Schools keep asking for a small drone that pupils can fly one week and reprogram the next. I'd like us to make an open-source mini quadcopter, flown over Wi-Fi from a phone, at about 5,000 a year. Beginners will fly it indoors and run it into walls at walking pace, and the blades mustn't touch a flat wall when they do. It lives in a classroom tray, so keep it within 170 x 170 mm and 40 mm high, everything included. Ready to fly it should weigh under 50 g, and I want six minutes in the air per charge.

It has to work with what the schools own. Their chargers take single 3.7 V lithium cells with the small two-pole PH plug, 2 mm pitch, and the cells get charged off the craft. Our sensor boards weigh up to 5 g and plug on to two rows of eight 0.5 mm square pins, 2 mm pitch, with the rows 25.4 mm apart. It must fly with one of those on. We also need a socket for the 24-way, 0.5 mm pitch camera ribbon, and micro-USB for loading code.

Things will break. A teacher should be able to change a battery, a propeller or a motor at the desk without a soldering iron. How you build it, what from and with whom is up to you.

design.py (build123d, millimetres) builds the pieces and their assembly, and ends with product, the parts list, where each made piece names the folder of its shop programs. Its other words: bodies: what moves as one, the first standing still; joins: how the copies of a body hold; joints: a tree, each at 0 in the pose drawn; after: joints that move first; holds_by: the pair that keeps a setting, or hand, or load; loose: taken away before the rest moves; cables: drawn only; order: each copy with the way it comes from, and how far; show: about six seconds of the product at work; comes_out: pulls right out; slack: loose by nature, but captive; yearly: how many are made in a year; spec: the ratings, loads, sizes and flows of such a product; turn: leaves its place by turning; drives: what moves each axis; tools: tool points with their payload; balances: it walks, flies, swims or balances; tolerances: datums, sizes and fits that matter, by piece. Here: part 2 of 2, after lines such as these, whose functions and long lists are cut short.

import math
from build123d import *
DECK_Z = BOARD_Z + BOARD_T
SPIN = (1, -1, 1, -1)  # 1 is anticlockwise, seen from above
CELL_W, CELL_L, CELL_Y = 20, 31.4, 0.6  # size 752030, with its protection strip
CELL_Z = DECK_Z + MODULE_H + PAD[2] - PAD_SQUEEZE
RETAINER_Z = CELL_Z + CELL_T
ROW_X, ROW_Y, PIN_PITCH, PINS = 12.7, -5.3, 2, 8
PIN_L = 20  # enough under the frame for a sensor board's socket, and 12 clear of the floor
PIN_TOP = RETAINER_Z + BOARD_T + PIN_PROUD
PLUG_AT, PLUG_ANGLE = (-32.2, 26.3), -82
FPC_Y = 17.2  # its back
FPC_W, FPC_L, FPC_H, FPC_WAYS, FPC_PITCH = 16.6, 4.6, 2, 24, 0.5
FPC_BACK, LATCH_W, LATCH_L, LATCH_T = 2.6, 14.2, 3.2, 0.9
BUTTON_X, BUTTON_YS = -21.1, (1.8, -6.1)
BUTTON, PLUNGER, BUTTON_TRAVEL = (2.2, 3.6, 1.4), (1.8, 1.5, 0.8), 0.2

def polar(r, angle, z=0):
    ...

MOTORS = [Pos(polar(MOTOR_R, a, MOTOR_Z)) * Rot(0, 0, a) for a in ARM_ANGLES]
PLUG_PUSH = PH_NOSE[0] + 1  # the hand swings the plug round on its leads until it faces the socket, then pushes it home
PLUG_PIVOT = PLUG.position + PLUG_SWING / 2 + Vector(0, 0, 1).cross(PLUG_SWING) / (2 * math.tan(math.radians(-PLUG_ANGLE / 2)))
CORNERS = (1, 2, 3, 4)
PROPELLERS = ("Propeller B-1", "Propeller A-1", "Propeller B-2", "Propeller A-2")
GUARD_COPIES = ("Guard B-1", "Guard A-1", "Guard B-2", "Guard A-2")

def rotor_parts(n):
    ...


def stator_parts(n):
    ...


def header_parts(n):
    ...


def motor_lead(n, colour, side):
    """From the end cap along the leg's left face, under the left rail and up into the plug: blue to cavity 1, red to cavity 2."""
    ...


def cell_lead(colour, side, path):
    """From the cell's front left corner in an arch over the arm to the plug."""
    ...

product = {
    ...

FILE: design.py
    "bodies": {
        "frame": ["Frame board-1"],
        **{f"rotor {n}": [*rotor_parts(n), PROPELLERS[n - 1]] for n in CORNERS},
        "retainer": ["Retainer-1", "Retainer socket-1", "Retainer socket-2"],
        "battery": ["Cell-1", "Cell tape-1"],
        "plug": ["Battery plug-1"],
        "latch": ["Camera latch-1"],
        "boot plunger": ["Button plunger-1"],
        "reset plunger": ["Button plunger-2"],
    },
    "joins": [
        *[[f"Leg-{n}", "Frame board-1", "solder"] for n in CORNERS],
        *[[f"Grommet-{n}", "Frame board-1", "snap"] for n in CORNERS],
        *[[f"Motor can-{n}", f"Grommet-{n}", "press"] for n in CORNERS],  # down to the leg's ledge
        *[[GUARD_COPIES[n - 1], f"Motor can-{n}", "press"] for n in CORNERS],  # on crush ribs, down to the lip
        *[[PROPELLERS[n - 1], f"Motor shaft-{n}", "press"] for n in CORNERS],  # on crush ribs, down to the bore's end
        *[[f"Motor socket-{n}", "Frame board-1", "solder"] for n in CORNERS],
        *[[f"Motor plug-{n}", f"Motor socket-{n}", "press"] for n in CORNERS],  # plugged in and held by its contacts
        *[[f"Header pin-{k + 1}", "Frame board-1", "solder"] for k in range(2 * PINS)],
        *[[part, "Frame board-1", "solder"] for part in ("Radio module-1", "Battery socket-1", "Battery contact-1", "Battery contact-2", "USB socket-1", "Camera socket-1", "Button-1", "Button-2")],
        *[[f"Retainer socket-{n}", "Retainer-1", "solder"] for n in (1, 2)],
        ["Cell pad-1", "Radio shield-1", "glue"],
        ["Cell rest-1", "Frame board-1", "glue"],
        ["Cell tape-1", "Cell-1", "glue"],
    ],
    "joints": [
        *[{"name": f"motor {n}", "type": "hinge", "on": "frame", "moves": f"rotor {n}", "at": list(MOTORS[n - 1].position), "axis": [0, 0, SPIN[n - 1]]} for n in CORNERS],
        {"name": "retainer lift", "type": "slide", "on": "frame", "moves": "retainer", "at": [0, ROW_Y, RETAINER_Z], "axis": [0, 0, 1], "range": [0, 8], "comes_out": True,
         "holds_by": ["Retainer socket-1", "Header pin-1"]},
        # The cell only lies on the foam, between the retainer's sockets, and the retainer presses it down. With the retainer eased up, it is drawn out forward over the camera socket.
        {"name": "battery lift", "type": "slide", "on": "frame", "moves": "battery", "at": [0, CELL_Y, CELL_Z], "axis": list(polar(1, 90, 0.2).normalized()), "range": [0, 23], "loose": True,
         "after": {"retainer lift": 5}},
        {"name": "plug", "type": "turn-slide", "on": "battery", "moves": "plug", "at": list(PLUG_PIVOT), "axis": [1, 0, 0], "about": [0, 0, 1],
         "range": {"slide": [0, PLUG_PUSH], "turn": [0, -PLUG_ANGLE]}, "slack": True},
        {"name": "camera latch", "type": "hinge", "on": "frame", "moves": "latch", "at": [0, FPC_Y + FPC_BACK + LATCH_T / 2, DECK_Z + FPC_H - LATCH_T / 2], "axis": [1, 0, 0], "range": [0, 90],
         "holds_by": ["Camera socket-1", "Camera latch-1"]},
        *[{"name": name, "type": "slide", "on": "frame", "moves": f"{name} plunger", "at": [BUTTON_X, y, DECK_Z + BUTTON[2] / 2], "axis": [1, 0, 0], "range": [0, BUTTON_TRAVEL]}
          for name, y in zip(("boot", "reset"), BUTTON_YS)],
    ],
    # 0.77 mN m an ampere, 1.42 ohm; cell, protection and plug add 0.12 ohm. Hover: 17,000 rpm, 0.52 mN m and 0.76 A; 0.58 mN m with the payload.
    # Full throttle on a full cell: 22,300 rpm, 1.2 A and 18 gf a rotor, 1.7 times the weight; on 3.7 V: 20,500 rpm, 1 A and 15 gf, 1.4 times. The peak is the running load; a motor blocked on a full cell gives 2.1 mN m.
    "drives": [{"joint": f"motor {n}", "by": [f"Motor can-{n}", f"Motor shaft-{n}"], "rated": 0.0006, "peak": 0.00095, "speed": 22300 * 6, "brake": False} for n in CORNERS],
    "tools": [{"on": "Frame board-1", "at": [0, ROW_Y, PIN_TOP - PIN_L], "payload_kg": 0.005}],  # a sensor board on the lower ends of the pins
    "balances": True,
    # Rails: VBAT, 3.7 V, 2.4 A in a hover and 4.3 A at full throttle (5 A on a full cell), by the red and black leads, the plug and socket J1; it sags to 3 V late in a flight;
    #   VBUS, 5 V and 0.5 A, from USB socket J2, for the logic only; VBOOST, 3.66 V or more and 0.5 A, from boost stage U8 or its bypass Q7; +3V3, 0.5 A, from regulator U4; +2V8 and +1V2, 50 mA, for a camera.
    # Motors 1 to 4: 1.2 A each from VBAT, 2.7 A when blocked on a full cell (the processor reads a shunt at each and cuts all four off above 1.6 A), switched by MOSFETs Q1 to Q4 (5.7 A) through sockets J11 to J14 (2.5 A) and two leads each.
    #   The motors and their plugs are all alike: the board puts plus on the red lead at the clockwise corners, on the blue at the others.
    # The battery plug is the 2 mm type that such craft use, and runs above its 2 A catalogue rating: each contact loses 0.06 W in a hover, 0.25 W in a burst.
    # Inertial sensor U2: on the frame board, on the radio module's I2C bus. Buttons SW1 and SW2: boot and reset.
    # There is no brake, encoder or stop button: reset drops the gates, and pulling the plug cuts all power.
    "cables": [
        *[motor_lead(n, colour, side) for n in CORNERS for colour, side in (("blue", 1), ("red", -1))],
        cell_lead("black", 1, [((-9, 15.4, CELL_Z + 4.1), (-0.5, 1, 0.1)), ((-16.5, 27.4, 27.8), (-1, 0.95, 0)), ((-25.7, 32.2, 26.3), (-1, 0, -0.35))]),
        cell_lead("red", -1, [((-9.7, 14.6, CELL_Z + 2.3), (-0.5, 1, 0.1)), ((-17.6, 26.8, 26.2), (-1, 0.95, 0)), ((-28.8, 32.2, 23.8), (-1, 0.05, -0.3))]),
    ],
    "order": [
        {"put": ["Frame board-1"]},
        {"put": ["Radio module-1", "Radio shield-1"], "from": [0, 0, 1], "travel": 10},
        {"put": ["Battery socket-1", "Battery contact-1", "Battery contact-2"], "from": [0, 0, 1], "travel": 10},
        {"put": ["Camera socket-1", "Camera latch-1"], "from": [0, 0, 1], "travel": 10},
        {"put": ["USB socket-1"], "from": [0, 0, 1], "travel": 10},
        *[{"put": [f"Button-{n}", f"Button plunger-{n}"], "from": [0, 0, 1], "travel": 10} for n in (1, 2)],
        {"put": [f"Motor socket-{n}" for n in CORNERS], "from": [0, 0, -1], "travel": 10},
        *[{"put": header_parts(n), "from": [0, 0, 1], "travel": 25} for n in (1, 2)],
        # The frame lies on its back: each leg stands on its shoulders in the snug slots and is soldered, before any rubber is near.
        {"put": [f"Leg-{n}" for n in CORNERS], "from": [0, 0, -1], "travel": 12},
        {"put": [f"Grommet-{n}" for n in CORNERS], "from": [0, 0, 1], "travel": 12},
        *[{"put": stator_parts(n) + rotor_parts(n), "from": [0, 0, 1], "travel": 22} for n in CORNERS],
        # Each plug comes crimped on its motor's leads, goes down through the grommet ahead of the motor, and out on the leg's left with both leads
        {"put": [f"Motor plug-{n}" for n in CORNERS], "from": [0, 0, -1], "travel": 12},
        # The craft now stands on its feet, so that the legs' ledges bear both presses.
        {"put": list(GUARD_COPIES), "from": [0, 0, 1], "travel": 15},
        {"put": list(PROPELLERS), "from": [0, 0, 1], "travel": 12},
        {"put": ["Cell pad-1", "Cell rest-1"], "from": [0, 0, 1], "travel": 15},
        {"put": ["Cell-1", "Cell tape-1", "Battery plug-1"], "from": [0, 0, 1], "travel": 15},
        {"group": "retainer", "steps": [{"put": ["Retainer-1"]}, {"put": ["Retainer socket-1", "Retainer socket-2"], "from": [0, 0, -1], "travel": 8}]},
        {"put": ["@retainer"], "from": [0, 0, 1], "travel": 12},
    ],
    "show": [
        {"move": {"plug.turn": -PLUG_ANGLE}, "seconds": 1},
        {"move": {"plug.slide": PLUG_PUSH}, "seconds": 0.5},
        {"light": True, "seconds": 0.3},
        {"move": {f"motor {n}": 540 for n in CORNERS}, "seconds": 1.2, "steady": True},
        {"move": {f"motor {n}": 3600 for n in CORNERS}, "seconds": 3, "steady": True},
    ],
    "spec": {"grams": 41, "size": [150, 150, 35], "volts": 3.7, "watts": 9, "run_hours": 0.1},
}
